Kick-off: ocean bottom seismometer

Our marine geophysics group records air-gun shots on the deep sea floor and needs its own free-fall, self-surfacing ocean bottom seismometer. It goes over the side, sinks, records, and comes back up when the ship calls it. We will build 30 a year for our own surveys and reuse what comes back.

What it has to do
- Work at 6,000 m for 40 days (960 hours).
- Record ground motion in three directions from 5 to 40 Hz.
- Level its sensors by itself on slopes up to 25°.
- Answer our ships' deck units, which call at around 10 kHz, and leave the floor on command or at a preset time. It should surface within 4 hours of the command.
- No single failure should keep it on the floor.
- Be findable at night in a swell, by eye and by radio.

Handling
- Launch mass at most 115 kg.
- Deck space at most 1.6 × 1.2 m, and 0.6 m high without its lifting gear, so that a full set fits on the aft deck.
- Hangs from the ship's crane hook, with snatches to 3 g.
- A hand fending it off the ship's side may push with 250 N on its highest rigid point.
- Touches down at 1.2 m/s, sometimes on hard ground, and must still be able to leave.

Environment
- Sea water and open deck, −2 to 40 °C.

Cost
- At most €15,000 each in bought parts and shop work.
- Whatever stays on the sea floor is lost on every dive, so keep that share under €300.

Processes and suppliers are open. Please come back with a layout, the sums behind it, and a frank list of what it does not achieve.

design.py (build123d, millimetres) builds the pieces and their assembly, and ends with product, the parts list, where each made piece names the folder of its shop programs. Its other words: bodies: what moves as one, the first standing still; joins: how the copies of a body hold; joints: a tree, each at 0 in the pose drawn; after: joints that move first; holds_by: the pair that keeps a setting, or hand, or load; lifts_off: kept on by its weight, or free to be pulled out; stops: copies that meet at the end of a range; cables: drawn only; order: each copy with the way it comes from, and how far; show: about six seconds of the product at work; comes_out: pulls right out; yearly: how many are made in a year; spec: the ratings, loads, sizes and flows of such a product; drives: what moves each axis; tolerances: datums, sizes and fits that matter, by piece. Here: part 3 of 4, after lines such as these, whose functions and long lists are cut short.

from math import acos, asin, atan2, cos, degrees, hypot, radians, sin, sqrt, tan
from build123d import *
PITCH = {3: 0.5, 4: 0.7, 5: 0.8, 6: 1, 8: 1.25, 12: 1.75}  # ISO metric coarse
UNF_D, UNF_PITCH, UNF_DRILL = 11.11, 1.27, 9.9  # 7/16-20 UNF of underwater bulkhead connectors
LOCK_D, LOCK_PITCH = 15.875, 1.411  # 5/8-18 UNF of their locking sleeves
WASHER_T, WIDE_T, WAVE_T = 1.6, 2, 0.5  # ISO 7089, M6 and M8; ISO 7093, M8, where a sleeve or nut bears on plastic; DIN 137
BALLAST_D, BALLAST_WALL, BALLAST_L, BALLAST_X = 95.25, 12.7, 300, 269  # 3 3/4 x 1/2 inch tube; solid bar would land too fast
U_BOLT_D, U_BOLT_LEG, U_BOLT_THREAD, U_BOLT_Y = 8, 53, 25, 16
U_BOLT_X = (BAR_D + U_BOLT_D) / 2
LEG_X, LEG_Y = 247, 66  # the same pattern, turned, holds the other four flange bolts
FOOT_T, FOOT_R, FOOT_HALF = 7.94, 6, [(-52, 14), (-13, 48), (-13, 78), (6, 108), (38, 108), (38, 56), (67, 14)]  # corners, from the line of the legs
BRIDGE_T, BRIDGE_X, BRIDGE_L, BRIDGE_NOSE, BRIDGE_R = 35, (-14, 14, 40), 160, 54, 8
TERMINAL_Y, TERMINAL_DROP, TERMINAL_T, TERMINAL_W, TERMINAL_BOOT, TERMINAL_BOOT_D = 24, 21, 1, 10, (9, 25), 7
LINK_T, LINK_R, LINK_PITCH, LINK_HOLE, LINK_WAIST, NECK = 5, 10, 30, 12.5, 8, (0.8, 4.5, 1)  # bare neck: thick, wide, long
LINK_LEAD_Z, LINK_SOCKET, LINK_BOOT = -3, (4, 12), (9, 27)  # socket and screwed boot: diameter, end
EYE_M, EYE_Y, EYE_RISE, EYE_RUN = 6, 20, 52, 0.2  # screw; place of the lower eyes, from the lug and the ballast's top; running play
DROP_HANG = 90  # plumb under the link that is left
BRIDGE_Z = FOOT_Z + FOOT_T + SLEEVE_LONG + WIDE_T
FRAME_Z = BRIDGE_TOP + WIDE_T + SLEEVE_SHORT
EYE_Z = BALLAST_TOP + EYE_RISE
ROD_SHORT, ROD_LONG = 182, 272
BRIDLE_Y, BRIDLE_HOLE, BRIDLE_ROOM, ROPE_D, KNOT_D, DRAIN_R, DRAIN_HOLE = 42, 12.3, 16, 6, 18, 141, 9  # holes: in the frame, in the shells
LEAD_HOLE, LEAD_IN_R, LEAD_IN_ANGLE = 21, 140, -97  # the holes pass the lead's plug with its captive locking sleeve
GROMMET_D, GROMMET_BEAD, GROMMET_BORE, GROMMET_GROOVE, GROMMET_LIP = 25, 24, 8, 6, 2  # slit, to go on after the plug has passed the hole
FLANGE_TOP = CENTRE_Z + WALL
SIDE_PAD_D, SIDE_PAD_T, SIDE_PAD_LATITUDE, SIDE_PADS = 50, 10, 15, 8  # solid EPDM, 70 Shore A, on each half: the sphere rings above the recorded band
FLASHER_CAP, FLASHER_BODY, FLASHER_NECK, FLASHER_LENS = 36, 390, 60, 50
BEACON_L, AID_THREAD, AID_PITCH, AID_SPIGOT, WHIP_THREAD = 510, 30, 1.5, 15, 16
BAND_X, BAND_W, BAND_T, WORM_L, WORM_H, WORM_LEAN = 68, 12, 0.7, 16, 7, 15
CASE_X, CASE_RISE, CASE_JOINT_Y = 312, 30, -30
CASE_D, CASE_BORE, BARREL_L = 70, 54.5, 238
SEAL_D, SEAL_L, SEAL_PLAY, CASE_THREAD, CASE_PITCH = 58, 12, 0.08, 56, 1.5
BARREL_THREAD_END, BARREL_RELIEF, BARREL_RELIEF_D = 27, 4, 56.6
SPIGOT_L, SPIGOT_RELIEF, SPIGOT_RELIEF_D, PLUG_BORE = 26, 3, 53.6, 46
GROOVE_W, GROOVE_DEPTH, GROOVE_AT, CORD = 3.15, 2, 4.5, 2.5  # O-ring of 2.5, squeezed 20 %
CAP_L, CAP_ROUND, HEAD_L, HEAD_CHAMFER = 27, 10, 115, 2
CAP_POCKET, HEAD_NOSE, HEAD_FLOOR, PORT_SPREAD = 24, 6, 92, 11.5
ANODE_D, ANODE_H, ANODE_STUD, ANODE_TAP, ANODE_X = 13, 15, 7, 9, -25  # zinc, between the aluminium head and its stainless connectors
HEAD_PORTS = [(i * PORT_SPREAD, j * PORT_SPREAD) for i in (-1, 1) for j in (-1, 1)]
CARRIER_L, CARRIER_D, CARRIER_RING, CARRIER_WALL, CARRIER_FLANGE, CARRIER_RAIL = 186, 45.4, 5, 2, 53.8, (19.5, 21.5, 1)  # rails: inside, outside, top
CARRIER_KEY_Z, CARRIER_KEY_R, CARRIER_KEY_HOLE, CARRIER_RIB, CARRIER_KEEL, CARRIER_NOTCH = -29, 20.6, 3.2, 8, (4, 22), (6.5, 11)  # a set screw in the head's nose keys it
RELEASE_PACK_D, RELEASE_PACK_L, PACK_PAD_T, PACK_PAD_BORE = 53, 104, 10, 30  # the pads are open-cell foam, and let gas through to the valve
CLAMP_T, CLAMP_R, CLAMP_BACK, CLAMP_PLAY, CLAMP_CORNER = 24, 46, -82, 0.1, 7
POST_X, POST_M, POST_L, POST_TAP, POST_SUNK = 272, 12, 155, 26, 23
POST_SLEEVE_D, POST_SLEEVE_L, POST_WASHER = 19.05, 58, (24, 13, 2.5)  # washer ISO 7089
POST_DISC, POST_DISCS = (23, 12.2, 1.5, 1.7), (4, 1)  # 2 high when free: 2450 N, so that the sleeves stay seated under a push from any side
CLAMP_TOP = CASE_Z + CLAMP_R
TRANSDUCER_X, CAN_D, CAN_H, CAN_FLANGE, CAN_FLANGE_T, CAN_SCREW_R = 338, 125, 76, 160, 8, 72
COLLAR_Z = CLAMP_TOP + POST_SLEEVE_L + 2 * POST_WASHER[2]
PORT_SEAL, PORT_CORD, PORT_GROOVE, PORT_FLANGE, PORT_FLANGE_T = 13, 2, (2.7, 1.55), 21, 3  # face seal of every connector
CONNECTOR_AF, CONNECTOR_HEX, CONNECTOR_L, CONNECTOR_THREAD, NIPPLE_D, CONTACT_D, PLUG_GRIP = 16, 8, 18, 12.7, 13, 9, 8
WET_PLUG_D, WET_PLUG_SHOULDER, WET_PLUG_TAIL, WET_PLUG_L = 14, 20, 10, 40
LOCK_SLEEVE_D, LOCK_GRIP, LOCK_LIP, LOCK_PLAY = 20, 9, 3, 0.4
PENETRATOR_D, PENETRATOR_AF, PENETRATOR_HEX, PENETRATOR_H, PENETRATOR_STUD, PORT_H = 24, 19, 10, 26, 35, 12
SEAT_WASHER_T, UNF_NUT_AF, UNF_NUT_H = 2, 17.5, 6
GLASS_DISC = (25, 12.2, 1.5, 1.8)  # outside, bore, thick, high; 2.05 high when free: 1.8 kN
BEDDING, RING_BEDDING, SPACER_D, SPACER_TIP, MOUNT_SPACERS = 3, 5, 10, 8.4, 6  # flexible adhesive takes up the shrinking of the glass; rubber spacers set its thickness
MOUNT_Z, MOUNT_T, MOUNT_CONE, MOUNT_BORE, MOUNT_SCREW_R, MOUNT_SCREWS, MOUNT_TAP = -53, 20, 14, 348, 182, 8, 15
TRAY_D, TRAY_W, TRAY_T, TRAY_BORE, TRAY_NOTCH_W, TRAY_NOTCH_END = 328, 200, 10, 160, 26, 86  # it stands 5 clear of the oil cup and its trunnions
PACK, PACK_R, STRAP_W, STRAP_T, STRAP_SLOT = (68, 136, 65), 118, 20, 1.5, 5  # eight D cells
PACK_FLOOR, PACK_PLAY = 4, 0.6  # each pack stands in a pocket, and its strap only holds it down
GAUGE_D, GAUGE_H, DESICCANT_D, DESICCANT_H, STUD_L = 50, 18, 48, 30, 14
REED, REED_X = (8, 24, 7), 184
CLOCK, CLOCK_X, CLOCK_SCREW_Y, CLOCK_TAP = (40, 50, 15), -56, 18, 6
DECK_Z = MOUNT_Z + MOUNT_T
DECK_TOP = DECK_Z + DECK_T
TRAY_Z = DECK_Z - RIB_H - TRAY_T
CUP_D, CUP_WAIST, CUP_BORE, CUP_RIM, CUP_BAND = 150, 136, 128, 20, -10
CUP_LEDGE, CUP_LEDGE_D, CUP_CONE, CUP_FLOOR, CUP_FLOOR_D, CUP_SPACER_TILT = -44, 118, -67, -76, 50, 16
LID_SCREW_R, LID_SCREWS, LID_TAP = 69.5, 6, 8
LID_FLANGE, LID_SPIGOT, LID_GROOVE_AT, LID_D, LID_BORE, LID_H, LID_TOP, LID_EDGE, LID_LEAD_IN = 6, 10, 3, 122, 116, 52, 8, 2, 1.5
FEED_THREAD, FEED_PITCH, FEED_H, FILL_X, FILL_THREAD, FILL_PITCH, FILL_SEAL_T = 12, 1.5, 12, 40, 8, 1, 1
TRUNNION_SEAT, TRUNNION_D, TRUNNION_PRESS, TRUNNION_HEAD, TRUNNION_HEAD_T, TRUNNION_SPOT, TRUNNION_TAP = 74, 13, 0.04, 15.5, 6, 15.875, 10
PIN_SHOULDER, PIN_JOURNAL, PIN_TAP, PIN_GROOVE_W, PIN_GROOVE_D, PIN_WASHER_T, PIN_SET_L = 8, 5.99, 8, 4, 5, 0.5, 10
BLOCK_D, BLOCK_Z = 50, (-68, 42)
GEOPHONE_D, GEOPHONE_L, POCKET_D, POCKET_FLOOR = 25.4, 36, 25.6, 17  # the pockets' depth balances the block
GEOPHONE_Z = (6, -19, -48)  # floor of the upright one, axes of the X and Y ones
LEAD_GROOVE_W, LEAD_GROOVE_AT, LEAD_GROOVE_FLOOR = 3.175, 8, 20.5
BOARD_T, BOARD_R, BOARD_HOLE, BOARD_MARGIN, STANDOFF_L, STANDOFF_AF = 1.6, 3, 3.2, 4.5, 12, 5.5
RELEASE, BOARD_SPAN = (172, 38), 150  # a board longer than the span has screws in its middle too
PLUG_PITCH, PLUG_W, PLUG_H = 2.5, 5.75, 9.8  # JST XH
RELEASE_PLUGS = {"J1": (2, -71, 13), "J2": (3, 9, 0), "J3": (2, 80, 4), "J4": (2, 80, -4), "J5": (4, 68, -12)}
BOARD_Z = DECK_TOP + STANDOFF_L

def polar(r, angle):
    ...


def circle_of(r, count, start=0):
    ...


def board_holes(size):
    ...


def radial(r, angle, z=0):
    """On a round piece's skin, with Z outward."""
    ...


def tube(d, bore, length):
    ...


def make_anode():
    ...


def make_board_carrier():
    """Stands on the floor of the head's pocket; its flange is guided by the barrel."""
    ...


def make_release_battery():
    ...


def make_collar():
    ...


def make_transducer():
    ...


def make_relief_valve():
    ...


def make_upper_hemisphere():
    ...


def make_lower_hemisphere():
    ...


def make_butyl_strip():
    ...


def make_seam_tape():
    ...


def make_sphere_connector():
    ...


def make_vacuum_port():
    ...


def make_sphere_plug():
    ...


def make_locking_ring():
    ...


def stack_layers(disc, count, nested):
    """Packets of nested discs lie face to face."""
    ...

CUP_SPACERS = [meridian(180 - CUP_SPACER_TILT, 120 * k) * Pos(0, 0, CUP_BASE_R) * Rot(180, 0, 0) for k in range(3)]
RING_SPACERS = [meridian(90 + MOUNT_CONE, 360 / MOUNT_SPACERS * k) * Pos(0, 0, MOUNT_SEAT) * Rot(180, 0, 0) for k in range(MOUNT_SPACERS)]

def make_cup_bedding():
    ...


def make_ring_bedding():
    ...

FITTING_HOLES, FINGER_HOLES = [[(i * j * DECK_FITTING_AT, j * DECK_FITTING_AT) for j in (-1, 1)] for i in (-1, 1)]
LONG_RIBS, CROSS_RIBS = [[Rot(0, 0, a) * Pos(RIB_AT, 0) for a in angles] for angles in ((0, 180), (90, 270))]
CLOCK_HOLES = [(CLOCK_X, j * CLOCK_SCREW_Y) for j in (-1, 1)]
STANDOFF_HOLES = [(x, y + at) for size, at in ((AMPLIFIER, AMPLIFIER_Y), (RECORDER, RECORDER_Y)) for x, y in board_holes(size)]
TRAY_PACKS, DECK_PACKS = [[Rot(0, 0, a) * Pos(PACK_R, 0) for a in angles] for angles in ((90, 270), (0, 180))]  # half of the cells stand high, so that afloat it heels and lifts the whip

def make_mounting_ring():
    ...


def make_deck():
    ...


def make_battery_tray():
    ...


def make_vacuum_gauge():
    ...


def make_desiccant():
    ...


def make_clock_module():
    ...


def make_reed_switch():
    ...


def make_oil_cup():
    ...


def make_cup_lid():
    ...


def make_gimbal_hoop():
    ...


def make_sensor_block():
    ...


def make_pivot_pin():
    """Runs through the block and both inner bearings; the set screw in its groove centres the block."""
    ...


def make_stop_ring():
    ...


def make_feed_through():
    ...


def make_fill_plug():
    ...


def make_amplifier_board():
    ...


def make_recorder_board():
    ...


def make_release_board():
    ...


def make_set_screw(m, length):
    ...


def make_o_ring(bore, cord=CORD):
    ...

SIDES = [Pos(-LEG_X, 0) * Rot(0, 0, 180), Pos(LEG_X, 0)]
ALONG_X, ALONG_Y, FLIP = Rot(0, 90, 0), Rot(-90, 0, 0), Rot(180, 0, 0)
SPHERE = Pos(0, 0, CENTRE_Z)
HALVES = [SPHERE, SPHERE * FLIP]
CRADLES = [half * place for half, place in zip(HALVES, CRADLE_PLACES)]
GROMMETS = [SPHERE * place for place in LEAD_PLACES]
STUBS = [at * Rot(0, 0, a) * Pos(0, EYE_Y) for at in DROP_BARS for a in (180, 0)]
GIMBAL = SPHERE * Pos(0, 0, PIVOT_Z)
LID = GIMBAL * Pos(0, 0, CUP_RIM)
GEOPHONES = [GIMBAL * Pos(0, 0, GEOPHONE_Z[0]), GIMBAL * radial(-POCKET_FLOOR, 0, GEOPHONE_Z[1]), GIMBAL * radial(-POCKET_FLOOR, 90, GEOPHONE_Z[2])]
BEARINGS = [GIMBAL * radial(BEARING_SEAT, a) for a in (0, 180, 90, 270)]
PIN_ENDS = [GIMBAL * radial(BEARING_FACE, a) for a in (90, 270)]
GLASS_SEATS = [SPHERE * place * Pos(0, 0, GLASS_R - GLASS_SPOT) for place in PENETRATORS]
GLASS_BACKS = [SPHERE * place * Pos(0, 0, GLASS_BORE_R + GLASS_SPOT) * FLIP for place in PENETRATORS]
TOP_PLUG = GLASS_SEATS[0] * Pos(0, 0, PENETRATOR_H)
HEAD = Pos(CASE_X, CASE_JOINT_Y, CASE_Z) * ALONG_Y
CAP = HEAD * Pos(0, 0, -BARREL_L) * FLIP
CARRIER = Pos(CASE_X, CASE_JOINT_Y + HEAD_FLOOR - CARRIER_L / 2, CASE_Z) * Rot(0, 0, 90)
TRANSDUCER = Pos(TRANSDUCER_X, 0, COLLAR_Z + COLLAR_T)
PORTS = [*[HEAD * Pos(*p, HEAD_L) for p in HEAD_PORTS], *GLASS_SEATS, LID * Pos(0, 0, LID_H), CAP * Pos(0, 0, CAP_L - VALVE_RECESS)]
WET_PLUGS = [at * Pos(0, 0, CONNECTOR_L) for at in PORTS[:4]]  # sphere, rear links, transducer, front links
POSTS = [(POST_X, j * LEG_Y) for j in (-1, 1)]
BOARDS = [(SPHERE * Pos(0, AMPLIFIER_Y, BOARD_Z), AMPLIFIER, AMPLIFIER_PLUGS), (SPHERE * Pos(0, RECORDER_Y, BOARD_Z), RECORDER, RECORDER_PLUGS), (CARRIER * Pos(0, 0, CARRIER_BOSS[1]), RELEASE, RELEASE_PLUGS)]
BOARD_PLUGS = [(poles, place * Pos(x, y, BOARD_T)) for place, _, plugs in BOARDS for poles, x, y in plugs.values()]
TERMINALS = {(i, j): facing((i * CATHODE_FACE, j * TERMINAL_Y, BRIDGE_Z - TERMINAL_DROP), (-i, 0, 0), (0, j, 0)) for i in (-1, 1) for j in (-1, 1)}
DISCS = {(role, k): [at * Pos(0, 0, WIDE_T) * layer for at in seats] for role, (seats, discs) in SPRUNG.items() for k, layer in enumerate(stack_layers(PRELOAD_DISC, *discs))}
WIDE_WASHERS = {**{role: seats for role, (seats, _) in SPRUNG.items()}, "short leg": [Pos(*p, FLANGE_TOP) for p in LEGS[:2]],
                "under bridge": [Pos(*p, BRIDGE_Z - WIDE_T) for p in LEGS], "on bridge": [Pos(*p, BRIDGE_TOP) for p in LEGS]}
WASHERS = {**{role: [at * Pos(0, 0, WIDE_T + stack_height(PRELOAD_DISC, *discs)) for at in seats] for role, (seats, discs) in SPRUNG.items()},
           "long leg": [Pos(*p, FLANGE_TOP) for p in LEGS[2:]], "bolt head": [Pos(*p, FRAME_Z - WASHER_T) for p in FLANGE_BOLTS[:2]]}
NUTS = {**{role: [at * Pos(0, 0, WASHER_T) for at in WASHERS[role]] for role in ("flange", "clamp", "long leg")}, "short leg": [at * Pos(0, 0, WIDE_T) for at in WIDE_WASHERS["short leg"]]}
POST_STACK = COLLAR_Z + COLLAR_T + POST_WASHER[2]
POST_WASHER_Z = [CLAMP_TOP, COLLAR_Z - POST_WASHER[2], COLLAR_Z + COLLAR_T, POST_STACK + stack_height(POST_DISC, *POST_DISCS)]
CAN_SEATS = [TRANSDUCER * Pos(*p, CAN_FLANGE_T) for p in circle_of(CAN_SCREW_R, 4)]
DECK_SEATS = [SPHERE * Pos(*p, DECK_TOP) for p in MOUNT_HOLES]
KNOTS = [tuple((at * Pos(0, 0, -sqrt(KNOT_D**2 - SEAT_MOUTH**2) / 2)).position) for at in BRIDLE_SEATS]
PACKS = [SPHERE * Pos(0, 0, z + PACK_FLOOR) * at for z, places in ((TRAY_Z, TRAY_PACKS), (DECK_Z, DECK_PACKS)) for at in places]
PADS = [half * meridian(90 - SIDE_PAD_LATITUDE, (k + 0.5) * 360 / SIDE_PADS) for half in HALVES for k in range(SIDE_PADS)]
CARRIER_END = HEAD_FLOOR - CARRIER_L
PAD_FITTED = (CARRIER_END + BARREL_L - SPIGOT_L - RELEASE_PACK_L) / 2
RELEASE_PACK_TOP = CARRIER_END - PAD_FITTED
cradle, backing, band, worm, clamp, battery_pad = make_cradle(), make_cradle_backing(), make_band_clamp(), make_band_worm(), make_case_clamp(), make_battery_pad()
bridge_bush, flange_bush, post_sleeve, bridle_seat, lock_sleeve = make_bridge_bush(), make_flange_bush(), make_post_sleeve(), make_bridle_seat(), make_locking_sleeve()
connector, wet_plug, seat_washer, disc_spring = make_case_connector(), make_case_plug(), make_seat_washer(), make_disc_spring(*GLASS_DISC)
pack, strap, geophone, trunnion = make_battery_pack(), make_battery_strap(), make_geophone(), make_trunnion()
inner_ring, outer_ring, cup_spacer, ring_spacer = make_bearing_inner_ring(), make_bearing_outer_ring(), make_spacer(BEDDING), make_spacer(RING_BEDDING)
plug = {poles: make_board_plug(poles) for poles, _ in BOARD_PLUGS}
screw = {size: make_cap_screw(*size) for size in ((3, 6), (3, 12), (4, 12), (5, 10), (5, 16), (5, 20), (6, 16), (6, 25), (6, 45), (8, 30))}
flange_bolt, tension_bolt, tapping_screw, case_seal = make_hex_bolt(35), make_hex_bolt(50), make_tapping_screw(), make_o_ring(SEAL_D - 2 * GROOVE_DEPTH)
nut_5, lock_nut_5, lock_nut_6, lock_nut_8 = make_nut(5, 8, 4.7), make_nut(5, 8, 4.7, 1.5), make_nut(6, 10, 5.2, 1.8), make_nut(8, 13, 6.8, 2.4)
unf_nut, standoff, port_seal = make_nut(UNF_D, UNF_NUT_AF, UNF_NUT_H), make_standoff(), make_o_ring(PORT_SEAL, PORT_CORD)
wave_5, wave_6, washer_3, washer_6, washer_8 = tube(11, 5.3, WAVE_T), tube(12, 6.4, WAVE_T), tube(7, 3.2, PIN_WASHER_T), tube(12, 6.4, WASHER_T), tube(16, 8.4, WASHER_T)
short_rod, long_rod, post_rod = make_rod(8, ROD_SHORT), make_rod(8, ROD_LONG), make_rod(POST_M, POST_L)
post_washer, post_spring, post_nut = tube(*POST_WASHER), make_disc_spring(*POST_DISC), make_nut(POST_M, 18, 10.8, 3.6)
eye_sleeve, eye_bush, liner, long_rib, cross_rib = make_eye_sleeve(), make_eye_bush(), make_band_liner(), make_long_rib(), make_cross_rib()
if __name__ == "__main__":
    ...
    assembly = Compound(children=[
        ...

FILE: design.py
        *[at * Pos(0, 0, PORT_GROOVE[1] / 2) * port_seal for at in PORTS],  # Port O-ring
        PORTS[0] * connector,  # Case connector-1
        *[at * connector for at in PORTS[1:4:2]],  # Link connector
        PORTS[2] * connector,  # Transducer connector-1
        WET_PLUGS[0] * wet_plug,  # Case plug-1
        *[at * wet_plug for at in WET_PLUGS[1::2]],  # Link plug
        WET_PLUGS[2] * wet_plug,  # Transducer plug-1
        *[at * lock_sleeve for at in WET_PLUGS],  # Locking sleeve
        PORTS[7] * make_relief_valve(),  # Relief valve-1
        HEAD * Pos(ANODE_X, 0, HEAD_L) * make_anode(),  # Anode-1
        CARRIER * make_board_carrier(),  # Board carrier-1
        HEAD * radial(CARRIER_KEY_R + 6, 90, CARRIER_KEY_Z) * make_set_screw(3, 6),  # Set screw M3-1
        BOARDS[2][0] * make_release_board(),  # Release board-1
        *[BOARDS[2][0] * Pos(*p, BOARD_T) * tapping_screw for p in board_holes(RELEASE)],  # Tapping screw
        HEAD * Pos(0, 0, RELEASE_PACK_TOP - RELEASE_PACK_L) * make_release_battery(),  # Release battery-1
        *[at * Pos(0, 0, end - (PAD_FITTED + PACK_PAD_T) / 2) * battery_pad for at, end in ((HEAD, CARRIER_END), (CAP, -SPIGOT_L))],  # Battery pad
        *[Pos(*p, CLAMP_TOP - POST_SUNK + POST_L) * post_rod for p in POSTS],  # Post rod
        *[Pos(*p, z) * post_washer for z in POST_WASHER_Z for p in POSTS],  # Washer M12
        *[Pos(*p, POST_STACK) * layer * post_spring for layer in stack_layers(POST_DISC, *POST_DISCS) for p in POSTS],  # Post spring
        *[Pos(*p, POST_WASHER_Z[-1] + POST_WASHER[2]) * post_nut for p in POSTS],  # Lock nut M12
        Pos(TRANSDUCER_X, 0, COLLAR_Z) * make_collar(),  # Collar-1
        TRANSDUCER * make_transducer(),  # Transducer-1
        *[at * wave_6 for at in CAN_SEATS],  # Wave washer M6
        *[at * Pos(0, 0, WAVE_T) * screw[6, 25] for at in CAN_SEATS],  # Transducer screw
        HALVES[0] * make_upper_hemisphere(),  # Upper hemisphere-1
        HALVES[1] * make_lower_hemisphere(),  # Lower hemisphere-1
        SPHERE * make_butyl_strip(),  # Butyl strip-1
        SPHERE * make_seam_tape(),  # Seam tape-1
        GLASS_SEATS[0] * make_sphere_connector(),  # Sphere connector-1
        TOP_PLUG * make_sphere_plug(),  # Sphere plug-1
        TOP_PLUG * make_locking_ring(),  # Locking ring-1
        GLASS_SEATS[1] * make_vacuum_port(),  # Vacuum port-1
        *[at * seat_washer for at in GLASS_BACKS],  # Seat washer
        *[at * Pos(0, 0, SEAT_WASHER_T) * disc_spring for at in GLASS_BACKS],  # Disc spring
        *[at * Pos(0, 0, SEAT_WASHER_T + GLASS_DISC[3]) * unf_nut for at in GLASS_BACKS],  # Penetrator nut
        *[SPHERE * at * cup_spacer for at in CUP_SPACERS],  # Cup spacer
        *[SPHERE * at * ring_spacer for at in RING_SPACERS],  # Ring spacer
        SPHERE * make_cup_bedding(),  # Cup bedding-1
        SPHERE * make_ring_bedding(),  # Ring bedding-1
        SPHERE * Pos(0, 0, MOUNT_Z) * make_mounting_ring(),  # Mounting ring-1
        SPHERE * Pos(0, 0, DECK_Z) * make_deck(),  # Deck-1
        SPHERE * Pos(0, 0, TRAY_Z) * make_battery_tray(),  # Battery tray-1
        *[SPHERE * Pos(0, 0, DECK_Z) * at * Plane.YZ.location * long_rib for at in LONG_RIBS],  # Long rib
        *[SPHERE * Pos(0, 0, DECK_Z) * at * Plane.YZ.location * cross_rib for at in CROSS_RIBS],  # Cross rib
        *[at * wave_5 for at in DECK_SEATS],  # Wave washer
        *[at * Pos(0, 0, WAVE_T) * screw[5, 20] for at in DECK_SEATS],  # Deck screw
        *[at * pack for at in PACKS],  # Battery pack
        *[at * strap for at in PACKS],  # Battery strap
        SPHERE * Pos(*FITTING_HOLES[0], DECK_TOP) * make_vacuum_gauge(),  # Vacuum gauge-1
        SPHERE * Pos(*FITTING_HOLES[1], DECK_TOP) * make_desiccant(),  # Desiccant-1
        *[SPHERE * Pos(*p, DECK_Z) * FLIP * nut_5 for p in FITTING_HOLES],  # Nut M5
        SPHERE * Pos(REED_X, 0, DECK_TOP) * make_reed_switch(),  # Reed switch-1
        SPHERE * Pos(CLOCK_X, 0, DECK_TOP) * make_clock_module(),  # Clock module-1

        *[SPHERE * Pos(*p, DECK_TOP) * standoff for p in STANDOFF_HOLES],  # Standoff
        *[SPHERE * Pos(*p, DECK_Z) * FLIP * screw[3, 12] for p in STANDOFF_HOLES + CLOCK_HOLES],  # Standoff screw
        *[SPHERE * Pos(*p, BOARD_Z + BOARD_T) * screw[3, 6] for p in STANDOFF_HOLES],  # Board screw
        BOARDS[0][0] * make_amplifier_board(),  # Amplifier board-1
        BOARDS[1][0] * make_recorder_board(),  # Recorder board-1
        *[at * plug[2] for poles, at in BOARD_PLUGS if poles == 2],  # Plug 2-pole
        *[at * plug[3] for poles, at in BOARD_PLUGS if poles == 3],  # Plug 3-pole
        *[at * plug[4] for poles, at in BOARD_PLUGS if poles == 4],  # Plug 4-pole
        *[at * plug[5] for poles, at in BOARD_PLUGS if poles == 5],  # Plug 5-pole
        *[at * plug[6] for poles, at in BOARD_PLUGS if poles == 6],  # Plug 6-pole
        *[at * plug[8] for poles, at in BOARD_PLUGS if poles == 8],  # Plug 8-pole
        GIMBAL * make_oil_cup(),  # Oil cup-1
        GIMBAL * Pos(0, 0, CUP_LEDGE) * make_stop_ring(),  # Stop ring-1
        *[GIMBAL * radial(TRUNNION_SEAT, a) * trunnion for a in (0, 180)],  # Trunnion
        LID * make_cup_lid(),  # Cup lid-1
        LID * Pos(0, 0, -LID_GROOVE_AT - GROOVE_W / 2) * make_o_ring(CUP_BORE - 2 * GROOVE_DEPTH),  # Lid O-ring-1
        *[LID * Pos(*p, LID_FLANGE) * screw[4, 12] for p in circle_of(LID_SCREW_R, LID_SCREWS, 30)],  # Screw M4
        LID * Pos(0, 0, LID_H) * make_feed_through(),  # Feed-through-1
        LID * Pos(FILL_X, 0, LID_H) * tube(14, 8.7, FILL_SEAL_T),  # Fill seal-1
        LID * Pos(FILL_X, 0, LID_H + FILL_SEAL_T) * make_fill_plug(),  # Fill plug-1
        GIMBAL * make_gimbal_hoop(),  # Gimbal hoop-1
        *[at * outer_ring for at in BEARINGS],  # Bearing outer ring
        *[at * inner_ring for at in BEARINGS],  # Bearing inner ring
        GIMBAL * make_sensor_block(),  # Sensor block-1
        GIMBAL * radial(0, 90) * make_pivot_pin(),  # Pivot pin-1
        GIMBAL * radial(PIN_GROOVE_D / 2 + PIN_SET_L, 180) * make_set_screw(4, PIN_SET_L),  # Set screw M4-1
        *[at * washer_3 for at in PIN_ENDS],  # Washer M3
        *[at * Pos(0, 0, PIN_WASHER_T) * screw[3, 6] for at in PIN_ENDS],  # Pin screw
        GEOPHONES[0] * geophone,  # Vertical geophone-1
        *[at * geophone for at in GEOPHONES[1:]],  # Horizontal geophone
    ])


# ================================================================ product
def n(name, *numbers):
    """Copies by number; n("Nut", 1, ..., 4) gives a run."""
    if ... in numbers:
        numbers = range(numbers[0], numbers[-1] + 1)
    return [f"{name}-{k}" for k in numbers or (1,)]


def of(name, table, role):
    """The copies of one role in a table of places."""
    roles = list(table)
    first = sum(len(table[other]) for other in roles[:roles.index(role)])
    return n(name, first + 1, ..., first + len(table[role]))


def made(name, material, finish, **more):
    return {name: {"folder": name.lower().replace(" ", "_"), "material": material, "finish": finish, **more}}


def unit(bought, material, finish, grams, *threads, **more):
    return {"bought": bought, "material": material, "finish": finish, "grams": grams, **({"threads": list(threads)} if threads else {}), **more}


def a4(size):
    return {"bought": size, "material": "stainless steel 316", "finish": "stainless steel"}


def thread(male, d, pitch, start, end, x=0, y=0):
    return {"male": male, "d": d, "pitch": pitch, "from": [x, y, start], "to": [x, y, end]}


def aid_thread(male, start, sense, d=AID_THREAD):
    return thread(male, d, AID_PITCH, start, start + sense * (AID_SPIGOT + (0 if male else 2)))


def point(place, x=0, y=0, z=0):
    return [round(v, 2) for v in (place * Pos(x, y, z)).position]


def way(place, x=0, y=0, z=1):
    return [round(v, 4) for v in (place * Pos(x, y, z)).position - place.position]


def put(copies, come=(0, 0, 1), travel=60, **more):
    return {"put": copies, "from": list(come), "travel": travel, **more}


def cable(d, finish, *stations, body="instrument"):
    """Stations are (point, direction) or (point, direction, body)."""
    return {"d": d, "finish": finish, "through": [[s[2] if len(s) > 2 else body, [round(v, 2) for v in s[0]], [round(v, 3) for v in Vector(s[1]).normalized()]] for s in stations]}


PX, NX, PY, NY, PZ, NZ = (1, 0, 0), (-1, 0, 0), (0, 1, 0), (0, -1, 0), (0, 0, 1), (0, 0, -1)
STEEL, STAINLESS, ACETAL, ALUMINIUM, CASE_ALLOY = "mild steel S235", "stainless steel 316", "acetal (POM)", "aluminium 6061-T6", "aluminium 7075-T6"
RED, YELLOW, BRIGHT = "#8a2420 paint", "#f0ad14 plastic", "stainless steel"
LINK = "electrolytic release link, hard-rolled 316 neck, potted eyes, lead with a screwed boot, 3 kN, parts in 12 min at 0.2 A"
STROBE = "submersible xenon flasher 43 x 536 with cells and pressure switch, 7300 m"
RADIO = "submersible VHF radio beacon 43 x 510 with whip, cells and pressure switch, 7300 m"
GLASS = "glass instrument sphere 432 x 14, borosilicate, matched halves, 6700 m"
MICRO = {pins: f"micro bulkhead connector 7/16-20 with O-ring and in-line plug, {pins} pins, keyed, 700 bar" for pins in (2, 3, 4)}
ANGLED = "bulkhead connector 7/16-20 x 35 with O-ring, right-angle plug and locking ring, 4 pins, 700 bar"
HOSE_CLIP = "worm-drive hose clip 50-70 x 12, DIN 3017 W5"
ADHESIVE = "flexible silicone adhesive"
BEARING = "flanged ball bearing F686, 6 x 13 x 5, stainless, open"
GEOPHONE = "geophone 4.5 Hz, 25.4 x 36, 28.8 V s/m"
CASE_MALE = thread(True, CASE_THREAD, CASE_PITCH, -SPIGOT_L, -SEAL_L - SPIGOT_RELIEF)
STUD_THREAD = thread(True, UNF_D, UNF_PITCH, -8, -PENETRATOR_STUD)
PORT_THREAD = thread(True, UNF_D, UNF_PITCH, 0, -CONNECTOR_THREAD)
LOCK_MALE, LOCK_FEMALE = thread(True, LOCK_D, LOCK_PITCH, CONNECTOR_L, CONNECTOR_HEX), thread(False, LOCK_D, LOCK_PITCH, -LOCK_GRIP, 0)

PIECES = {
    **made("Cross bar", STEEL, RED), **made("Ballast", STEEL, RED), **made("Anchor lug", STEEL, RED), **made("Long bar", STEEL, RED), **made("End ring", STEEL, RED),
    **made("Crossing plate", STEEL, "black paint"),
    "U-bolt": unit("U-bolt M8 for 22 mm bar, zinc plated", STEEL, "zinc steel", 55, *[thread(True, 8, PITCH[8], U_BOLT_LEG, U_BOLT_LEG - U_BOLT_THREAD, i * U_BOLT_X) for i in (-1, 1)]),
    "Crossing nut": {"bought": "ISO7040 M8", "finish": "zinc steel"},
    "Release link": unit(LINK, "epoxy", "black plastic", 5), "Release link stub": unit(LINK, "epoxy", "black plastic", 3),  # sold as one piece, drawn as the two that it parts into
    "Link screw": a4(f"ISO4762 M{EYE_M}x16"),  # 6.5 N m, with thread locker
    **made("Eye sleeve", STAINLESS, BRIGHT), **made("Eye bush", ACETAL, "white plastic"), **made("Drop bar", STAINLESS, BRIGHT),
    **made("Saddle", STAINLESS, BRIGHT), **made("Foot plate", STAINLESS, BRIGHT, threads=[thread(False, 8, PITCH[8], FOOT_T, 0, 0, j * LEG_Y) for j in (-1, 1)]),
    **made("Long sleeve", STAINLESS, BRIGHT), **made("Short sleeve", STAINLESS, BRIGHT), **made("Post sleeve", STAINLESS, BRIGHT), **made("Bridge bush", STAINLESS, BRIGHT), **made("Flange bush", STAINLESS, BRIGHT),
    "Short leg rod": a4(f"ROD M8x{ROD_SHORT}"), "Long leg rod": a4(f"ROD M8x{ROD_LONG}"), "Post rod": a4(f"ROD M{POST_M}x{POST_L}"),
    "Washer M12": a4("ISO7089 M12"), "Lock nut M12": a4("ISO7040 M12"), "Post spring": unit("disc spring DIN 2093, 23 x 12.2 x 1.5, stainless 316, 3040 N", STAINLESS, BRIGHT, 3.6),
    **made("Release bridge", ACETAL, "black plastic"), **made("Cathode", STAINLESS, BRIGHT), **made("Tensioner", STAINLESS, BRIGHT),
    "Ring terminal": unit("ring terminal M5, stainless 316, moulded on to its lead, 700 bar", STAINLESS, BRIGHT, 2), "Terminal screw": a4("ISO4762 M5x10"), "Lock nut M5": a4("ISO7040 M5"),
    "Cathode screw": a4("ISO4762 M5x16"), "Tension bolt": a4("ISO4017 M8x50"),  # the bolt has a nylon locking patch, and is waxed against galling
    "Preload spring": unit("disc spring DIN 2093 A, 16 x 8.2 x 0.9, stainless 316, 930 N", STAINLESS, BRIGHT, 1.05),
    "Wide washer": unit("large washer ISO7093 M8, 24 x 2, stainless A4", STAINLESS, BRIGHT, 6.3),
    **made("Carrier frame", STAINLESS, BRIGHT), **made("Upper shell", "HDPE", YELLOW), **made("Lower shell", "HDPE", YELLOW),
    "Flange bolt": a4("ISO4017 M8x35"), "Washer M8": a4("ISO7089 M8"), "Lock nut M8": a4("ISO7040 M8"),
    "Cable clip": unit("P-clip 9 mm, band 20 wide, rubber-lined stainless, M8, DIN 3016 W5", STAINLESS, BRIGHT, 10),  # band and lining as one
    "Grommet": unit(f"slit grommet for a {LEAD_HOLE} mm hole, {LEAD_HOLE} x {GROMMET_BORE}, {GROMMET_GROOVE} mm panel, neoprene", "rubber CR", "black rubber", 4, flexible=True),
    **made("Bridle seat", "PA12", "white plastic"),
    "Bridle knot": unit("polypropylene rope 6 mm, floating, 5 kN, stopper knot of the bridle", "polypropylene rope", "#d9d2bd plastic", 3),
    **made("Crown pad", "felt", "grey felt"), **made("Side pad", "rubber EPDM", "black rubber"),
    **made("Cradle", ACETAL, "#1747a8 plastic"), **made("Cradle backing", ACETAL, "black plastic"), "Cradle screw": a4("ISO4762 M8x30"),
    "Band clamp": unit(HOSE_CLIP, STAINLESS, BRIGHT, 12, flexible=True), "Band worm": unit(HOSE_CLIP, STAINLESS, BRIGHT, 10),
    "Band liner": unit("solid EPDM strip 16 x 3, 60 Shore A, self-adhesive, 82 long", "rubber EPDM", "black rubber", 4.5),
    "Flasher cap": unit(STROBE, "acetal", "black plastic", 90, aid_thread(True, FLASHER_CAP, 1)),
    "Flasher body": unit(STROBE, "aluminium", "aluminium", 850, aid_thread(False, 0, 1), aid_thread(False, FLASHER_BODY, -1)),
    "Flasher neck": unit(STROBE, "aluminium", "black paint", 160, aid_thread(True, 0, -1), aid_thread(False, FLASHER_NECK, -1)),
    "Flasher lens": unit(STROBE, "glass", "clear", 70, aid_thread(True, 0, -1)),
    "Beacon": unit(RADIO, "aluminium", "black paint", 1100, aid_thread(False, BEACON_L, -1, WHIP_THREAD)),
    "Beacon whip": unit(RADIO, "polyurethane", "black plastic", 70, aid_thread(True, 0, -1, WHIP_THREAD)),
    **made("Case clamp", ACETAL, "black plastic", threads=[{"male": False, "d": POST_M, "pitch": PITCH[POST_M], "from": [POST_X - CASE_X, CLAMP_R, 0], "to": [POST_X - CASE_X, CLAMP_R - POST_TAP, 0]}]),
    "Pinch screw": a4("ISO4762 M6x45"), "Washer M6": a4("ISO7089 M6"), "Lock nut M6": a4("ISO7040 M6"),
    **made("Case head", CASE_ALLOY, "aluminium", threads=[CASE_MALE]), **made("Case cap", CASE_ALLOY, "#17358f paint", threads=[CASE_MALE]),
    **made("Case barrel", CASE_ALLOY, "#0f8a6c paint", threads=[thread(False, CASE_THREAD, CASE_PITCH, a, b) for a, b in ((SEAL_L + 2, BARREL_THREAD_END), (BARREL_L - SEAL_L - 2, BARREL_L - BARREL_THREAD_END))]),
    "Case O-ring": {"bought": f"ORING {SEAL_D - 2 * GROOVE_DEPTH}x{CORD}", "material": "rubber NBR"}, "Lid O-ring": {"bought": f"ORING {CUP_BORE - 2 * GROOVE_DEPTH}x{CORD}", "material": "rubber NBR"},
    "Port O-ring": {"bought": f"ORING {PORT_SEAL}x{PORT_CORD}", "material": "rubber NBR"},
    **{f"{name} connector": unit(MICRO[pins], STAINLESS, BRIGHT, 28, PORT_THREAD, LOCK_MALE) for name, pins in (("Case", 4), ("Transducer", 3), ("Link", 2))},
    **{f"{name} plug": unit(MICRO[pins], "rubber CR", "black rubber", 8) for name, pins in (("Case", 4), ("Transducer", 3), ("Link", 2))},
    "Locking sleeve": unit("locking sleeve 5/8-18 for a micro in-line plug", ACETAL, "black plastic", 5, LOCK_FEMALE),
    "Relief valve": unit("pressure relief valve 7/16-20 with O-ring and vacuum test seat, opens at 0.7 bar, 700 bar outside", CASE_ALLOY, "#17358f paint", 9, PORT_THREAD),
    "Anode": unit("zinc anode 13 x 15, M5 stud", "zinc", "zinc", 15, thread(True, 5, PITCH[5], 0, -ANODE_STUD)),
    **made("Board carrier", "PA12", "white plastic"), "Set screw M3": a4("ISO4026 M3x6"), "Tapping screw": {"bought": "TAPPING 2.9x9.5"},
    **made("Release board", "FR4", "green"), **made("Amplifier board", "FR4", "green"), **made("Recorder board", "FR4", "green"),
    "Release battery": unit("lithium primary battery pack 3S4P, spiral cells, 10.8 V 11 Ah, with fuse and diodes", "lithium cells", "#3060b0 plastic", 300),
    **made("Battery pad", "foam", "black foam"), **made("Collar", ACETAL, "#1747a8 plastic"),
    "Transducer": unit("acoustic transducer 9-14 kHz, tuned to 500 ohm, flanged, with cable, 6700 m", "titanium grade 2", BRIGHT, 2400), "Transducer screw": a4("ISO4762 M6x25"), "Wave washer M6": a4("DIN137 M6"),
    "Upper hemisphere": unit(GLASS, "glass", "clear", 8850), "Lower hemisphere": unit(GLASS, "glass", "clear", 8850),
    "Butyl strip": unit("butyl sealing strip 24 x 1.5", "rubber", "black rubber", 55), "Seam tape": unit("vinyl cover tape 50 wide, three turns", "PVC tape", "black plastic", 45),
    "Sphere connector": unit(ANGLED, "titanium grade 2", BRIGHT, 40, STUD_THREAD, thread(True, LOCK_D, LOCK_PITCH, PENETRATOR_H, PENETRATOR_HEX)),
    "Sphere plug": unit(ANGLED, "rubber CR", "black rubber", 20), "Locking ring": unit(ANGLED, ACETAL, "black plastic", 17, LOCK_FEMALE),
    "Vacuum port": unit("self-sealing vacuum port 7/16-20 x 35 with O-ring and cap, 700 bar", "titanium grade 2", BRIGHT, 32, STUD_THREAD),
    "Seat washer": unit("nylon washer 11.4 x 25 x 2", "PA6", "white plastic", 0.9),
    "Disc spring": unit("disc spring DIN 2093 A, 25 x 12.2 x 1.5, 2930 N", "spring steel 51CrV4", "phosphated, dark grey", 4.4),
    "Penetrator nut": unit("jam nut 7/16-20 UNF", STAINLESS, BRIGHT, 8, thread(False, UNF_D, UNF_PITCH, 0, UNF_NUT_H)),
    "Cup bedding": unit(ADHESIVE, "silicone", "white rubber", 48), "Ring bedding": unit(ADHESIVE, "silicone", "white rubber", 135),
    "Cup spacer": {"bought": f"FOOT {SPACER_D}x{BEDDING}"}, "Ring spacer": {"bought": f"FOOT {SPACER_D}x{RING_BEDDING}"},
    **made("Mounting ring", "PVC", "grey plastic"), **made("Deck", "PVC", "grey plastic"), **made("Battery tray", "PVC", "grey plastic"), **made("Long rib", "PVC", "grey plastic"), **made("Cross rib", "PVC", "grey plastic"),
    "Deck screw": a4("ISO4762 M5x20"), "Wave washer": a4("DIN137 M5"),
    "Battery pack": unit("alkaline battery pack, 8 D cells, 12 V 15 Ah, with fuse", "alkaline cells", "#3060b0 plastic", 1180),
    "Battery strap": unit("hook-and-loop strap 20 x 500", "fabric", "black fabric", 9, flexible=True),
    "Vacuum gauge": unit("aneroid vacuum gauge 50, 0 to 1 bar absolute, M5 stud", "brass", "white paint", 60, thread(True, 5, PITCH[5], 0, -STUD_L)),
    "Desiccant": unit("silica gel can 40 g, M5 stud", "aluminium", "aluminium", 55, thread(True, 5, PITCH[5], 0, -STUD_L)),
    "Nut M5": a4("ISO4032 M5"), "Reed switch": unit("reed switch in a self-adhesive case, with lead, 0.5 A", "ABS", "white plastic", 3),
    "Clock module": unit("microprocessor-compensated crystal clock, 0.05 ppm, 4.096 MHz and 1 Hz, 3.3 V 10 mW, with lead", "aluminium", "aluminium", 40,
                         *[thread(False, 3, PITCH[3], 0, CLOCK_TAP, 0, j * CLOCK_SCREW_Y) for j in (-1, 1)]),
    "Standoff": unit("hexagon standoff M3 x 12, female-female, 5.5 across flats, brass", "brass", "brass", 2.1, thread(False, 3, PITCH[3], 0, STANDOFF_L / 2), thread(False, 3, PITCH[3], STANDOFF_L, STANDOFF_L / 2)),
    "Standoff screw": a4("ISO4762 M3x12"), "Board screw": a4("ISO4762 M3x6"),
    **{f"Plug {poles}-pole": unit(f"JST XH socket with keyed plug, {poles} poles, 3 A", "PA6", "white plastic", 0.3 * poles) for poles in (2, 3, 4, 5, 6, 8)},  # socket and plug as one
    **made("Oil cup", ALUMINIUM, "aluminium"), **made("Cup lid", ALUMINIUM, "aluminium"), **made("Gimbal hoop", ALUMINIUM, "aluminium"), **made("Stop ring", "rubber NBR", "black rubber"),
    **made("Trunnion", "stainless steel 303", BRIGHT), **made("Pivot pin", "stainless steel 303", BRIGHT),
    "Set screw M4": a4(f"ISO4026 M4x{PIN_SET_L}"), "Pin screw": a4("ISO4762 M3x6"), "Washer M3": a4("ISO7089 M3"), "Screw M4": a4("ISO4762 M4x12"),
    **made("Sensor block", "PVC", "grey plastic"),
    "Feed-through": unit("potted feed-through M12 x 1.5, 6 pins, with O-ring", "brass", "nickel-plated", 16, thread(True, FEED_THREAD, FEED_PITCH, 0, -LID_TOP)),
    "Fill seal": unit("bonded seal M8, 8.7 x 14 x 1, nitrile, 400 bar", "zinc steel", "zinc steel", 0.5),
    "Fill plug": unit("screw plug DIN908 M8x1, steel, hexagon socket 4", STEEL, "zinc steel", 5.1, thread(True, FILL_THREAD, FILL_PITCH, 0, -8)),
    "Bearing outer ring": unit(BEARING, "stainless steel 420", BRIGHT, 1.6), "Bearing inner ring": unit(BEARING, "stainless steel 420", BRIGHT, 0.7),
    "Vertical geophone": unit(f"vertical {GEOPHONE}", "steel", "brass", 81), "Horizontal geophone": unit(f"horizontal {GEOPHONE}", "steel", "brass", 81),
}


def board_plugs(index):
    """The copies that stand on one board."""
    first = sum(len(plugs) for _, _, plugs in BOARDS[:index])
    return [f"Plug {poles}-pole-{sum(p == poles for p, _ in BOARD_PLUGS[:k + 1])}" for k, (poles, _) in enumerate(BOARD_PLUGS) if first <= k < first + len(BOARDS[index][2])]


BOARD_NAMES = ["Amplifier board-1", "Recorder board-1", "Release board-1"]
OUT, LEG_RODS = [NX, PX], ["Short leg rod", "Long leg rod"]
WALL_OUT = [way(at, 0, -1, 0) for at in CRADLES]
WALL_IN = [way(at, 0, 1, 0) for at in CRADLES]
FLASHER_PARTS = ["Flasher cap-1", "Flasher body-1", "Flasher neck-1", "Flasher lens-1"]
GEOPHONE_NAMES = n("Vertical geophone") + n("Horizontal geophone", 1, 2)
WET_PORTS = ["Case {}-1", "Link {}-1", "Transducer {}-1", "Link {}-2"]


def group(name, *steps):
    return {"group": name, "steps": list(steps)}


def sprung_steps(role, which=slice(None)):
    """The discs, layer by layer, and the washer on them."""
    return [*[put(of("Preload spring", DISCS, layer)[which], PZ, 30) for layer in DISCS if layer[0] == role], put(of("Washer M8", WASHERS, role)[which], PZ, 30)]


def wide(role, which=slice(None), travel=60):
    return put(of("Wide washer", WIDE_WASHERS, role)[which], PZ, travel)


def nuts(role, travel=60):
    return put(of("Lock nut M8", NUTS, role), PZ, travel)


def leg_steps(k):
    a, b, one, two = 2 * k + 1, 2 * k + 2, slice(k, k + 1), slice(2 * k, 2 * k + 2)
    return [
        group(f"cathode {k + 1}", put(n("Cathode", k + 1)), put(n("Ring terminal", a, b), OUT[1 - k], 20), put(n("Terminal screw", a, b), OUT[1 - k], 20), put(n("Lock nut M5", a, b), OUT[k], 20)),
        group(f"bridge {k + 1}", put(n("Release bridge", k + 1)), put([f"@cathode {k + 1}"], NZ), put(n("Cathode screw", a, b), NZ), put(n("Tensioner", k + 1), NZ),
              wide("link", one), *sprung_steps("link", one), put(n("Tension bolt", k + 1))),
        group(f"leg {k + 1}", put(n("Foot plate", k + 1)), put(n(LEG_RODS[k], 1, 2), PZ, 20), put(n("Saddle", a, b), NZ), put(n("Long sleeve", a, b), PZ, 280), wide("under bridge", two, 200),
              put(n("Bridge bush", a, b), PZ, 200), put([f"@bridge {k + 1}"], PZ, 260), wide("on bridge", two, 200), put(n("Short sleeve", a, b), PZ, 200)),
    ]


def cradle_steps(k):
    return [put(n("Cradle", k + 1), WALL_OUT[k]), {"put": n("Cradle backing", k + 1), "path": [[10 * v for v in WALL_IN[k]], [0, 0, (-250, 250)[k]]]},
            put(n("Cradle screw", 2 * k + 1, 2 * k + 2), WALL_OUT[k])]


def penetrator_steps(k, copies):
    out, back = way(GLASS_SEATS[k]), way(GLASS_BACKS[k])
    return [put(n("Port O-ring", 5 + k), out, 20), put(copies, out), put(n("Seat washer", k + 1), back), put(n("Disc spring", k + 1), back), put(n("Penetrator nut", k + 1), back)]


def link_steps(k):
    """The drop bar goes through the lug with one link on it; the other link closes it, and it is then tensioned."""
    a, b = 2 * k + 1, 2 * k + 2
    upper = lambda link: link + len(STUBS)
    bushed = lambda link: group(f"link {link}", put(n("Release link", link) + n("Release link stub", link)),  # set in with silicone grease
                                put(n("Eye bush", 2 * link - 1, 2 * upper(link) - 1), OUT[k], 10), put(n("Eye bush", 2 * link, 2 * upper(link)), OUT[1 - k], 10))
    screwed = lambda *eyes: [put(n(name, *eyes), OUT[k], 30) for name in ("Eye sleeve", "Link screw")]
    return [bushed(a), bushed(b), group(f"drop bar {k + 1}", put(n("Drop bar", k + 1)), put([f"@link {b}"], OUT[k], 30), *screwed(b)),
            put([f"@drop bar {k + 1}"], way(SIDES[k], 0, 1, 0), 140), *screwed(upper(b)), put([f"@link {a}"], OUT[k]), *screwed(a, upper(a))]


def pad_steps(k):
    return [put(n("Crown pad", k + 1), (PZ, NZ)[k], 20), *[put(n("Side pad", j + 1), way(PADS[j]), 20) for j in range(k * SIDE_PADS, (k + 1) * SIDE_PADS)]]


def spacer_steps(name, places):
    return [put(n(name, k + 1), way(at, 0, 0, -1), 10) for k, at in enumerate(places)]


ORDER = [
    *[group(f"ballast {k + 1}", put(n("Cross bar", k + 1)), put(n("Ballast", k + 1)), put(n("Anchor lug", k + 1))) for k in range(2)],
    *[group(f"long bar {k + 1}", put(n("Long bar", k + 1)), put(n("End ring", 2 * k + 1, 2 * k + 2))) for k in range(2)],
    put(["@ballast 1"]), put(["@ballast 2"]), put(["@long bar 1"], PZ, 150), put(["@long bar 2"], PZ, 150),
    put(n("U-bolt", 1, ..., 8), NZ, 80), put(n("Crossing plate", 1, ..., 4)), put(n("Crossing nut", 1, ..., 16)),
    group("block", put(n("Sensor block")), *[put([name], way(at)) for name, at in zip(GEOPHONE_NAMES, GEOPHONES)]),
    group("hoop", put(n("Gimbal hoop")), *[put(n("Bearing outer ring", k + 1) + n("Bearing inner ring", k + 1), way(at), 20) for k, at in enumerate(BEARINGS)],
          put(["@block"], PZ, 100), put(n("Pivot pin"), PY, 100), put(n("Set screw M4"), NX, 45),  # screw and key pass through the outer bearing
          *[put(n(name, k + 1), way(at), 20) for k, at in enumerate(PIN_ENDS) for name in ("Washer M3", "Pin screw")]),
    group("lid", put(n("Cup lid")), put(n("Lid O-ring"), NZ, 20), put(n("Port O-ring", 7)), put(n("Feed-through"))),
    group("gimbal", put(n("Oil cup")), put(n("Stop ring"), PZ, 80), put(["@hoop"], PZ, 110), put(n("Trunnion", 1), PX), put(n("Trunnion", 2), NX),
          put(["@lid"], PZ, 80), put(n("Screw M4", 1, ..., LID_SCREWS)), *spacer_steps("Cup spacer", CUP_SPACERS),
          put(n("Fill seal")), put(n("Fill plug"))),  # 1.1 kg of silicone oil, 200,000 cSt, goes in first and leaves an air space; it is not drawn
    *[group(name[:-2].lower(), put([name]), put(board_plugs(k), PZ, 20)) for k, name in enumerate(BOARD_NAMES)],
    group("deck", put(n("Deck")), put(n("Standoff", 1, ..., 8)), put(n("Standoff screw", 1, ..., 8), NZ), put(n("Cross rib", 1, 2), NZ), put(n("Long rib", 1, 2), NZ, 90), put(n("Battery tray"), NZ),
          put(n("Clock module")), put(n("Standoff screw", 9, 10), NZ), put(["Vacuum gauge-1", "Desiccant-1", "Reed switch-1"]), put(n("Nut M5", 1, 2), NZ),
          put(["@amplifier board"]), put(["@recorder board"]), put(n("Board screw", 1, ..., 8)),
          *[{"put": n("Battery pack", k + 1), "path": [[0, 0, TRAY_T - PACK_FLOOR + 0.5], way(at, 120, 0, 0)]} for k, at in enumerate(TRAY_PACKS)],
          put(n("Battery pack", 3, 4), PZ, 90), {"put": n("Battery strap", 1, ..., 4), "in_place": "tied"}),
    group("ring", put(n("Mounting ring")), *spacer_steps("Ring spacer", RING_SPACERS)),
    group("upper glass", put(n("Upper hemisphere")), *penetrator_steps(0, n("Sphere connector")), *penetrator_steps(1, n("Vacuum port"))),
    group("sphere", put(n("Lower hemisphere")), put(["@gimbal"], PZ, 220), {"put": n("Cup bedding"), "in_place": "poured"}, put(["@ring"], PZ, 80), {"put": n("Ring bedding"), "in_place": "poured"},
          put(["@deck"], PZ, 140),  # while the adhesive is wet, lid and deck are levelled from the glass's rim with a depth gauge; in a sphere, that centres both
          *[put(n(name, 1, ..., MOUNT_SCREWS)) for name in ("Wave washer", "Deck screw")],
          put(["@upper glass"], PZ, 80),  # then pumped down through the port
          {"put": n("Butyl strip"), "in_place": "wound"}, {"put": n("Seam tape"), "in_place": "wound"}, *pad_steps(0), *pad_steps(1)),
    group("upper shell", put(n("Upper shell")), *cradle_steps(0)),
    *leg_steps(0), *leg_steps(1),
    group("carrier", put(n("Board carrier")), put(["@release board"]), put(n("Tapping screw", 1, ..., 6))),
    group("cap", put(n("Case cap")), put(n("Case O-ring", 2), PY, 30), put(n("Port O-ring", 8), NY, 20), put(n("Relief valve"), NY, 30)),
    group("transponder", put(n("Case head")), put(n("Case O-ring", 1), NY, 40), put(n("Port O-ring", 1, ..., 4), PY), put([name.format("connector") for name in WET_PORTS], PY), put(n("Anode"), PY),
          put(["@carrier"], NY, 140), put(n("Set screw M3"), NZ, 20), put(n("Battery pad", 1), NY), put(n("Release battery"), NY), put(n("Case barrel"), NY, 240), put(n("Battery pad", 2), NY), put(["@cap"], NY)),
    group("instrument", put(n("Carrier frame")), put(n("Lower shell"), PZ, 270), *cradle_steps(1), put(["@sphere"], PZ, 250), put(["@upper shell"], PZ, 290),
          put(["Sphere plug-1", "Locking ring-1"], way(TOP_PLUG)),
          *[put(n("Grommet", k + 1), way(at), 20) for k, at in enumerate(GROMMETS)], put(n("Flange bush", 1, ..., 4), PZ, 20),
          put(of("Washer M8", WASHERS, "bolt head") + n("Cable clip", 1, 2), NZ, 20), put(n("Flange bolt", 1, ..., 4), NZ, 40), wide("flange"), *sprung_steps("flange"), nuts("flange"),
          *[put(n(name, 1, ..., 4), NZ) for name in ("Bridle seat", "Bridle knot")],  # before the bridges close the room below
          put(["@leg 1"], NZ, 260), wide("short leg"), nuts("short leg"),
          put(["@leg 2"], NZ, 360), put(of("Washer M8", WASHERS, "long leg"), PZ, 120), nuts("long leg", 120), put(n("Case clamp", 1, 2), PZ, 120), wide("clamp"), *sprung_steps("clamp"), nuts("clamp"),
          put(["@transponder"], NY, 260), put(n("Washer M6", 1, 2)), put(n("Pinch screw", 1, 2)), put(n("Washer M6", 3, 4), NZ, 20), put(n("Lock nut M6", 1, 2), NZ, 20),
          put(n("Post rod", 1, 2)), put(n("Washer M12", 1, 2), PZ, 140), put(n("Post sleeve", 1, 2), PZ, 140), put(n("Washer M12", 3, 4), PZ, 80), put(n("Collar"), PZ, 80), put(n("Washer M12", 5, 6)),
          *[put(n("Post spring", 2 * k + 1, 2 * k + 2)) for k in range(POST_DISCS[0])], put(n("Washer M12", 7, 8)), put(n("Lock nut M12", 1, 2)),
          put(n("Transducer"), PZ, 110), put(n("Wave washer M6", 1, ..., 4)), put(n("Transducer screw", 1, ..., 4)),
          put([name.format("plug") for name in WET_PORTS], PY, 30), put(n("Locking sleeve", 1, ..., 4), PY),
          put(FLASHER_PARTS, WALL_OUT[0]), {"put": n("Band liner", 1, 2), "in_place": "wound"}, {"put": n("Band clamp", 1, 2), "in_place": "opened"}, put(n("Band worm", 1, 2), way(CRADLES[0] * Rot(WORM_LEAN, 0, 0)), 10),
          put(["Beacon-1", "Beacon whip-1"], WALL_OUT[1]), {"put": n("Band liner", 3, 4), "in_place": "wound"}, {"put": n("Band clamp", 3, 4), "in_place": "opened"}, put(n("Band worm", 3, 4), way(CRADLES[1] * Rot(WORM_LEAN, 0, 0)), 10)),
    put(["@instrument"], PZ, 150),
    *link_steps(0), *link_steps(1),
]


def copies_in(steps):
    return [c for s in steps for c in (copies_in(s["steps"]) if "steps" in s else s["put"]) if c[0] != "@"]


ANCHOR = [c for c in copies_in(ORDER) if c.rpartition("-")[0] in ("Cross bar", "Ballast", "Anchor lug", "Long bar", "End ring", "U-bolt", "Crossing plate", "Crossing nut")]
DROPS = {name: n("Drop bar", k + 1) + n("Release link stub", 2 * k + 1) + n("Eye bush", 4 * k + 1, 4 * k + 2) + n("Eye sleeve", 2 * k + 1, 2 * k + 2) + n("Link screw", 2 * k + 1, 2 * k + 2)
         for k, name in enumerate(("left drop bar", "right drop bar"))}
DROPPED = {name: DROP_HANG for name in DROPS}
HOOP = n("Gimbal hoop") + n("Bearing outer ring", 1, ..., 4)
BLOCK = ["Sensor block-1", "Pivot pin-1", "Set screw M4-1"] + GEOPHONE_NAMES + n("Washer M3", 1, 2) + n("Pin screw", 1, 2) + n("Bearing inner ring", 3, 4)

WET, HOOK_UP, ROPE = "black rubber", "#b03020 plastic", "#d9d2bd plastic"
POLES = {-1: HOOK_UP, 1: "black plastic"}
BRIDLE_APEX, BRIDLE_TOP, BRIDLE_EYE = 1100, 1240, 20  # high enough for the ropes to clear the crown
WIRE_LAY = 1.6  # of each release wire, from the middle of a bundle of four


def inside(x, y, z):
    return point(SPHERE, x, y, z)


def plug_end(board, name, direction):
    place, _, plugs = BOARDS[board]
    return point(place, *plugs[name][1:], BOARD_T + PLUG_H), direction


def case_plug(k):
    return point(WET_PLUGS[k], 0, 0, WET_PLUG_L), PY


def bridle(a, b):
    """One rope from knot to knot; the two are seized together below the eye for the ship's hook."""
    side = Vector(1 - 2 * a, 1, 0).normalized()
    top, lift = Vector(0, 0, BRIDLE_TOP + (ROPE_D + 1) * a), Vector(0, 0, 1)
    leg = lambda k, s: [Vector(KNOTS[k]), Vector(*KNOTS[k][:2], FLANGE_TOP + 12), s * 4 * side + lift * BRIDLE_APEX, top + s * BRIDLE_EYE * side]
    (p, q, r, t), (u, v, w, x) = leg(a, 1), leg(b, -1)
    return cable(ROPE_D, ROPE, (p, PZ), (q, r - q), (r - (r - q).normalized() * 20, r - q), (r + lift * 15, t - r), (t, PZ), (top + lift * BRIDLE_EYE, -side), (x, NZ), (w + lift * 15, w - x),
                 (w - (w - v).normalized() * 20, v - w), (v, v - w), (u, NZ))

def geophone_lead(k):
    """Up the block, then half a turn of slack under the lid."""
    start = [[(point(GEOPHONES[0], 0, 5, GEOPHONE_L + 2.5), PZ, "block")], *[
        [(point(GEOPHONES[j], 0, 5, GEOPHONE_L + 2.5), way(GEOPHONES[j], 1, 0.3, 0.4), "block"), (point(GEOPHONES[j], 14, LEAD_GROOVE_AT, GEOPHONE_L + 3.5), PZ, "block"),
         (point(GEOPHONES[j], BLOCK_Z[1] - GEOPHONE_Z[j], LEAD_GROOVE_AT, GEOPHONE_L + 3.5), PZ, "block")] for j in (1, 2)]][k]
    turn, z = (70, -20, 70)[k], (50, 50, 53)[k]
    r = (20, 30, 28)[k]
    coil = [(point(GIMBAL, *polar(r, turn + 70 * j), z + j), (*polar(1, turn + 70 * j + 90), 0.03), ("block", "block", "instrument", "instrument")[j - 1]) for j in range(1, 5)]
    return cable(1, HOOK_UP, *start, *coil, (point(LID, *polar(3, turn + 330), LID_H - LID_TOP), PZ))


def battery_lead(start, name, pole):
    """From the top of a pack; pole is -1 for plus, 1 for minus."""
    aside = Vector(pole * PLUG_PITCH / 2, 0, 0)
    start, end = Vector(inside(*start)) + 4 * aside, Vector(plug_end(1, name, NZ)[0]) + aside
    level = max(start.Z, end.Z) + 8
    up, down = Vector(start.X, start.Y, level), Vector(end.X, end.Y, level)
    return cable(1.6, POLES[pole], (start, PZ), (up, PZ), ((up + down) / 2 + Vector(0, 2 * pole, 28), down - up), (down, NZ), (end, NZ))


def release_battery_lead(pole):
    """Through the pad and the carrier's flange."""
    (_, x, y), aside = RELEASE_PLUGS["J1"], pole * PLUG_PITCH / 2
    end = Vector(plug_end(2, "J1", NZ)[0]) - Vector(0, aside, 0)
    return cable(1.5, POLES[pole], (point(CARRIER, -CARRIER_L / 2 - PAD_FITTED, 9, 7 + aside), PY), (point(CARRIER, -CARRIER_L / 2, 9, 7 + aside), PY),
                 (point(CARRIER, x - 8, y - 1, 17 - aside), PY), (end, NZ))


def head_lead(k, name):
    """With a bight, so that it is plugged in while the carrier is still out of the head."""
    (_, x, y), (across, down) = RELEASE_PLUGS[name], HEAD_PORTS[k]
    start, mouth = [Vector(point(HEAD, across, down, z)) for z in (HEAD_L - CONNECTOR_THREAD, HEAD_FLOOR)]
    side, z, turn = (-1 if across > 0 else 1), 13 + 1.5 * k, 24
    out = side * (8 if down > 0 else 12)
    rise = [(mouth + Vector(0, -4, 4), PZ), (point(CARRIER, CARRIER_L / 2 - 4, out, z - 9), PZ)] if down > 0 else [(mouth + Vector(0, -CARRIER_RING, 0), NY)]
    lane = y if x > turn else y - 4
    bight = [(76, out, NY), (turn, out, NY), (turn - abs(out - lane) / 2, (out + lane) / 2, (side, 0, 0)), (turn, lane, PY)]
    bight += [(x - 6, y, PY)] if x > turn else [(52, lane, PY), (56, y, NX), (52, y + 4, NY), (x + 6, y, NY)]
    return cable(1.2, HOOK_UP, (start, NY), (mouth, NY), *rise, *[(point(CARRIER, u, v, z), along) for u, v, along in bight], plug_end(2, name, NZ))


def release_tails(i, j):
    """The last stretch to a front (j = -1) or rear link and its cathode terminal; the front wires pass behind the legs, clear of lug and drop bar."""
    link, terminal = (i * BALLAST_X, j * (EYE_Y + LINK_BOOT[1]), EYE_Z + LINK_PITCH + LINK_LEAD_Z), point(TERMINALS[i, j], TERMINAL_BOOT[1], 0, TERMINAL_T / 2)
    rear = BRIDGE_L / 2
    if j > 0:
        return [[((x, rear, z), NY), ((x, y, z), NY)] for x, y, z in (link, terminal)]
    (x, y, z), under, over = terminal, BRIDGE_Z - 10, BRIDGE_Z + 4
    return [[*[((x - 2 * i, v, under), NY) for v in (rear, 10 - LEG_Y)], ((i * LEG_X, -LEG_Y - 11, under - 6), (i, 0, -0.2)), ((link[0], 10 - LEG_Y, link[2]), PY), (link, PY)],
            [*[((x, v, over), NY) for v in (rear, y)], ((x - 5 * i, y - (over - z) / 2, (over + z) / 2), NZ), (terminal, PY)]]


def release_leads(i, j):
    """Anode and cathode wires from one channel's plug to one side."""
    wires, (x, y, z), s = [], case_plug((3, 1)[j > 0])[0], -j * WIRE_LAY
    for t, tail in zip((-WIRE_LAY, WIRE_LAY), release_tails(i, j)):
        if i > 0:
            run = [((x + WIRE_LAY, y + 28 + t, z - 30), NZ), ((x - 40, y - 5, z - 80 + t), (-1, -0.9, -0.6))]
        else:
            run = [((x - 22, y + 40 + 5 * s, z - 24 + t), (-1, 0.5, -0.5)), ((190, 235 + s, FRAME_Z - 14 + t), (-1, 0.5, 0)), ((LEG_Y + 15, LEG_X + 17 + s, FRAME_Z - 6 + t), NX),
                   ((-LEG_Y - 15, LEG_X + 17 + s, FRAME_Z - 6 + t), NX), ((-190 - s, 185 + s, FRAME_Z - 22 + t), (-0.7, -1, -0.4))]
        wires.append(cable(3, WET, ((x + i * WIRE_LAY, y, z + t), PY), *run, *tail))
    return wires


# Supply rails
#   12 V, 60 mA: four fused alkaline packs -> recorder J1 to J4, each through its own diode.
#   3.3 V, 150 mA: the recorder's converter -> controller and flash card; recorder J5 -> amplifier J2; recorder J10 -> clock module.
#   10.8 V, 3 mA while it listens, 0.8 A while the links burn: the fused lithium pack -> release board J1. It feeds nothing in the sphere.
#   10.8 V, 6 A for the 10 ms of a reply: the release board's reservoir -> push-pull stage -> transformer.
# Sensors and outputs
#   Geophones Z, X, Y -> fine leads -> feed-through in the cup's lid -> amplifier J1. They are sampled 2000 times a second; the recorder filters that down to 125.
#   Clock module, 4.096 MHz and 1 Hz -> recorder J10.
#   Reed switch (start and stop, by a magnet outside) -> recorder J7.
#   Transducer, 165 V and 50 W in a reply -> 3-pin head connector -> release board J2.
#   Links and cathodes, 0.4 A a channel in warm water and 0.27 A on the cold sea floor -> 2-pin head connectors -> release board J3 (both front links) and J4 (both rear links).
#     Two wires are moulded to each pin, one for each side, so that either channel alone drops both bars. Both are fired.
#     The controller switches a channel off above 0.6 A, and each has a 0.5 A resettable fuse of its own.
#   Clock and status line: recorder J6 -> sphere connector -> 4-pin head connector -> release board J5.
#   Flasher and beacon have their own cells and pressure switches. There is no motor and no stop button.
UPPER_PACK_TOP, LOWER_PACK_TOP = [z + PACK_FLOOR + PACK[2] for z in (DECK_Z, TRAY_Z)]
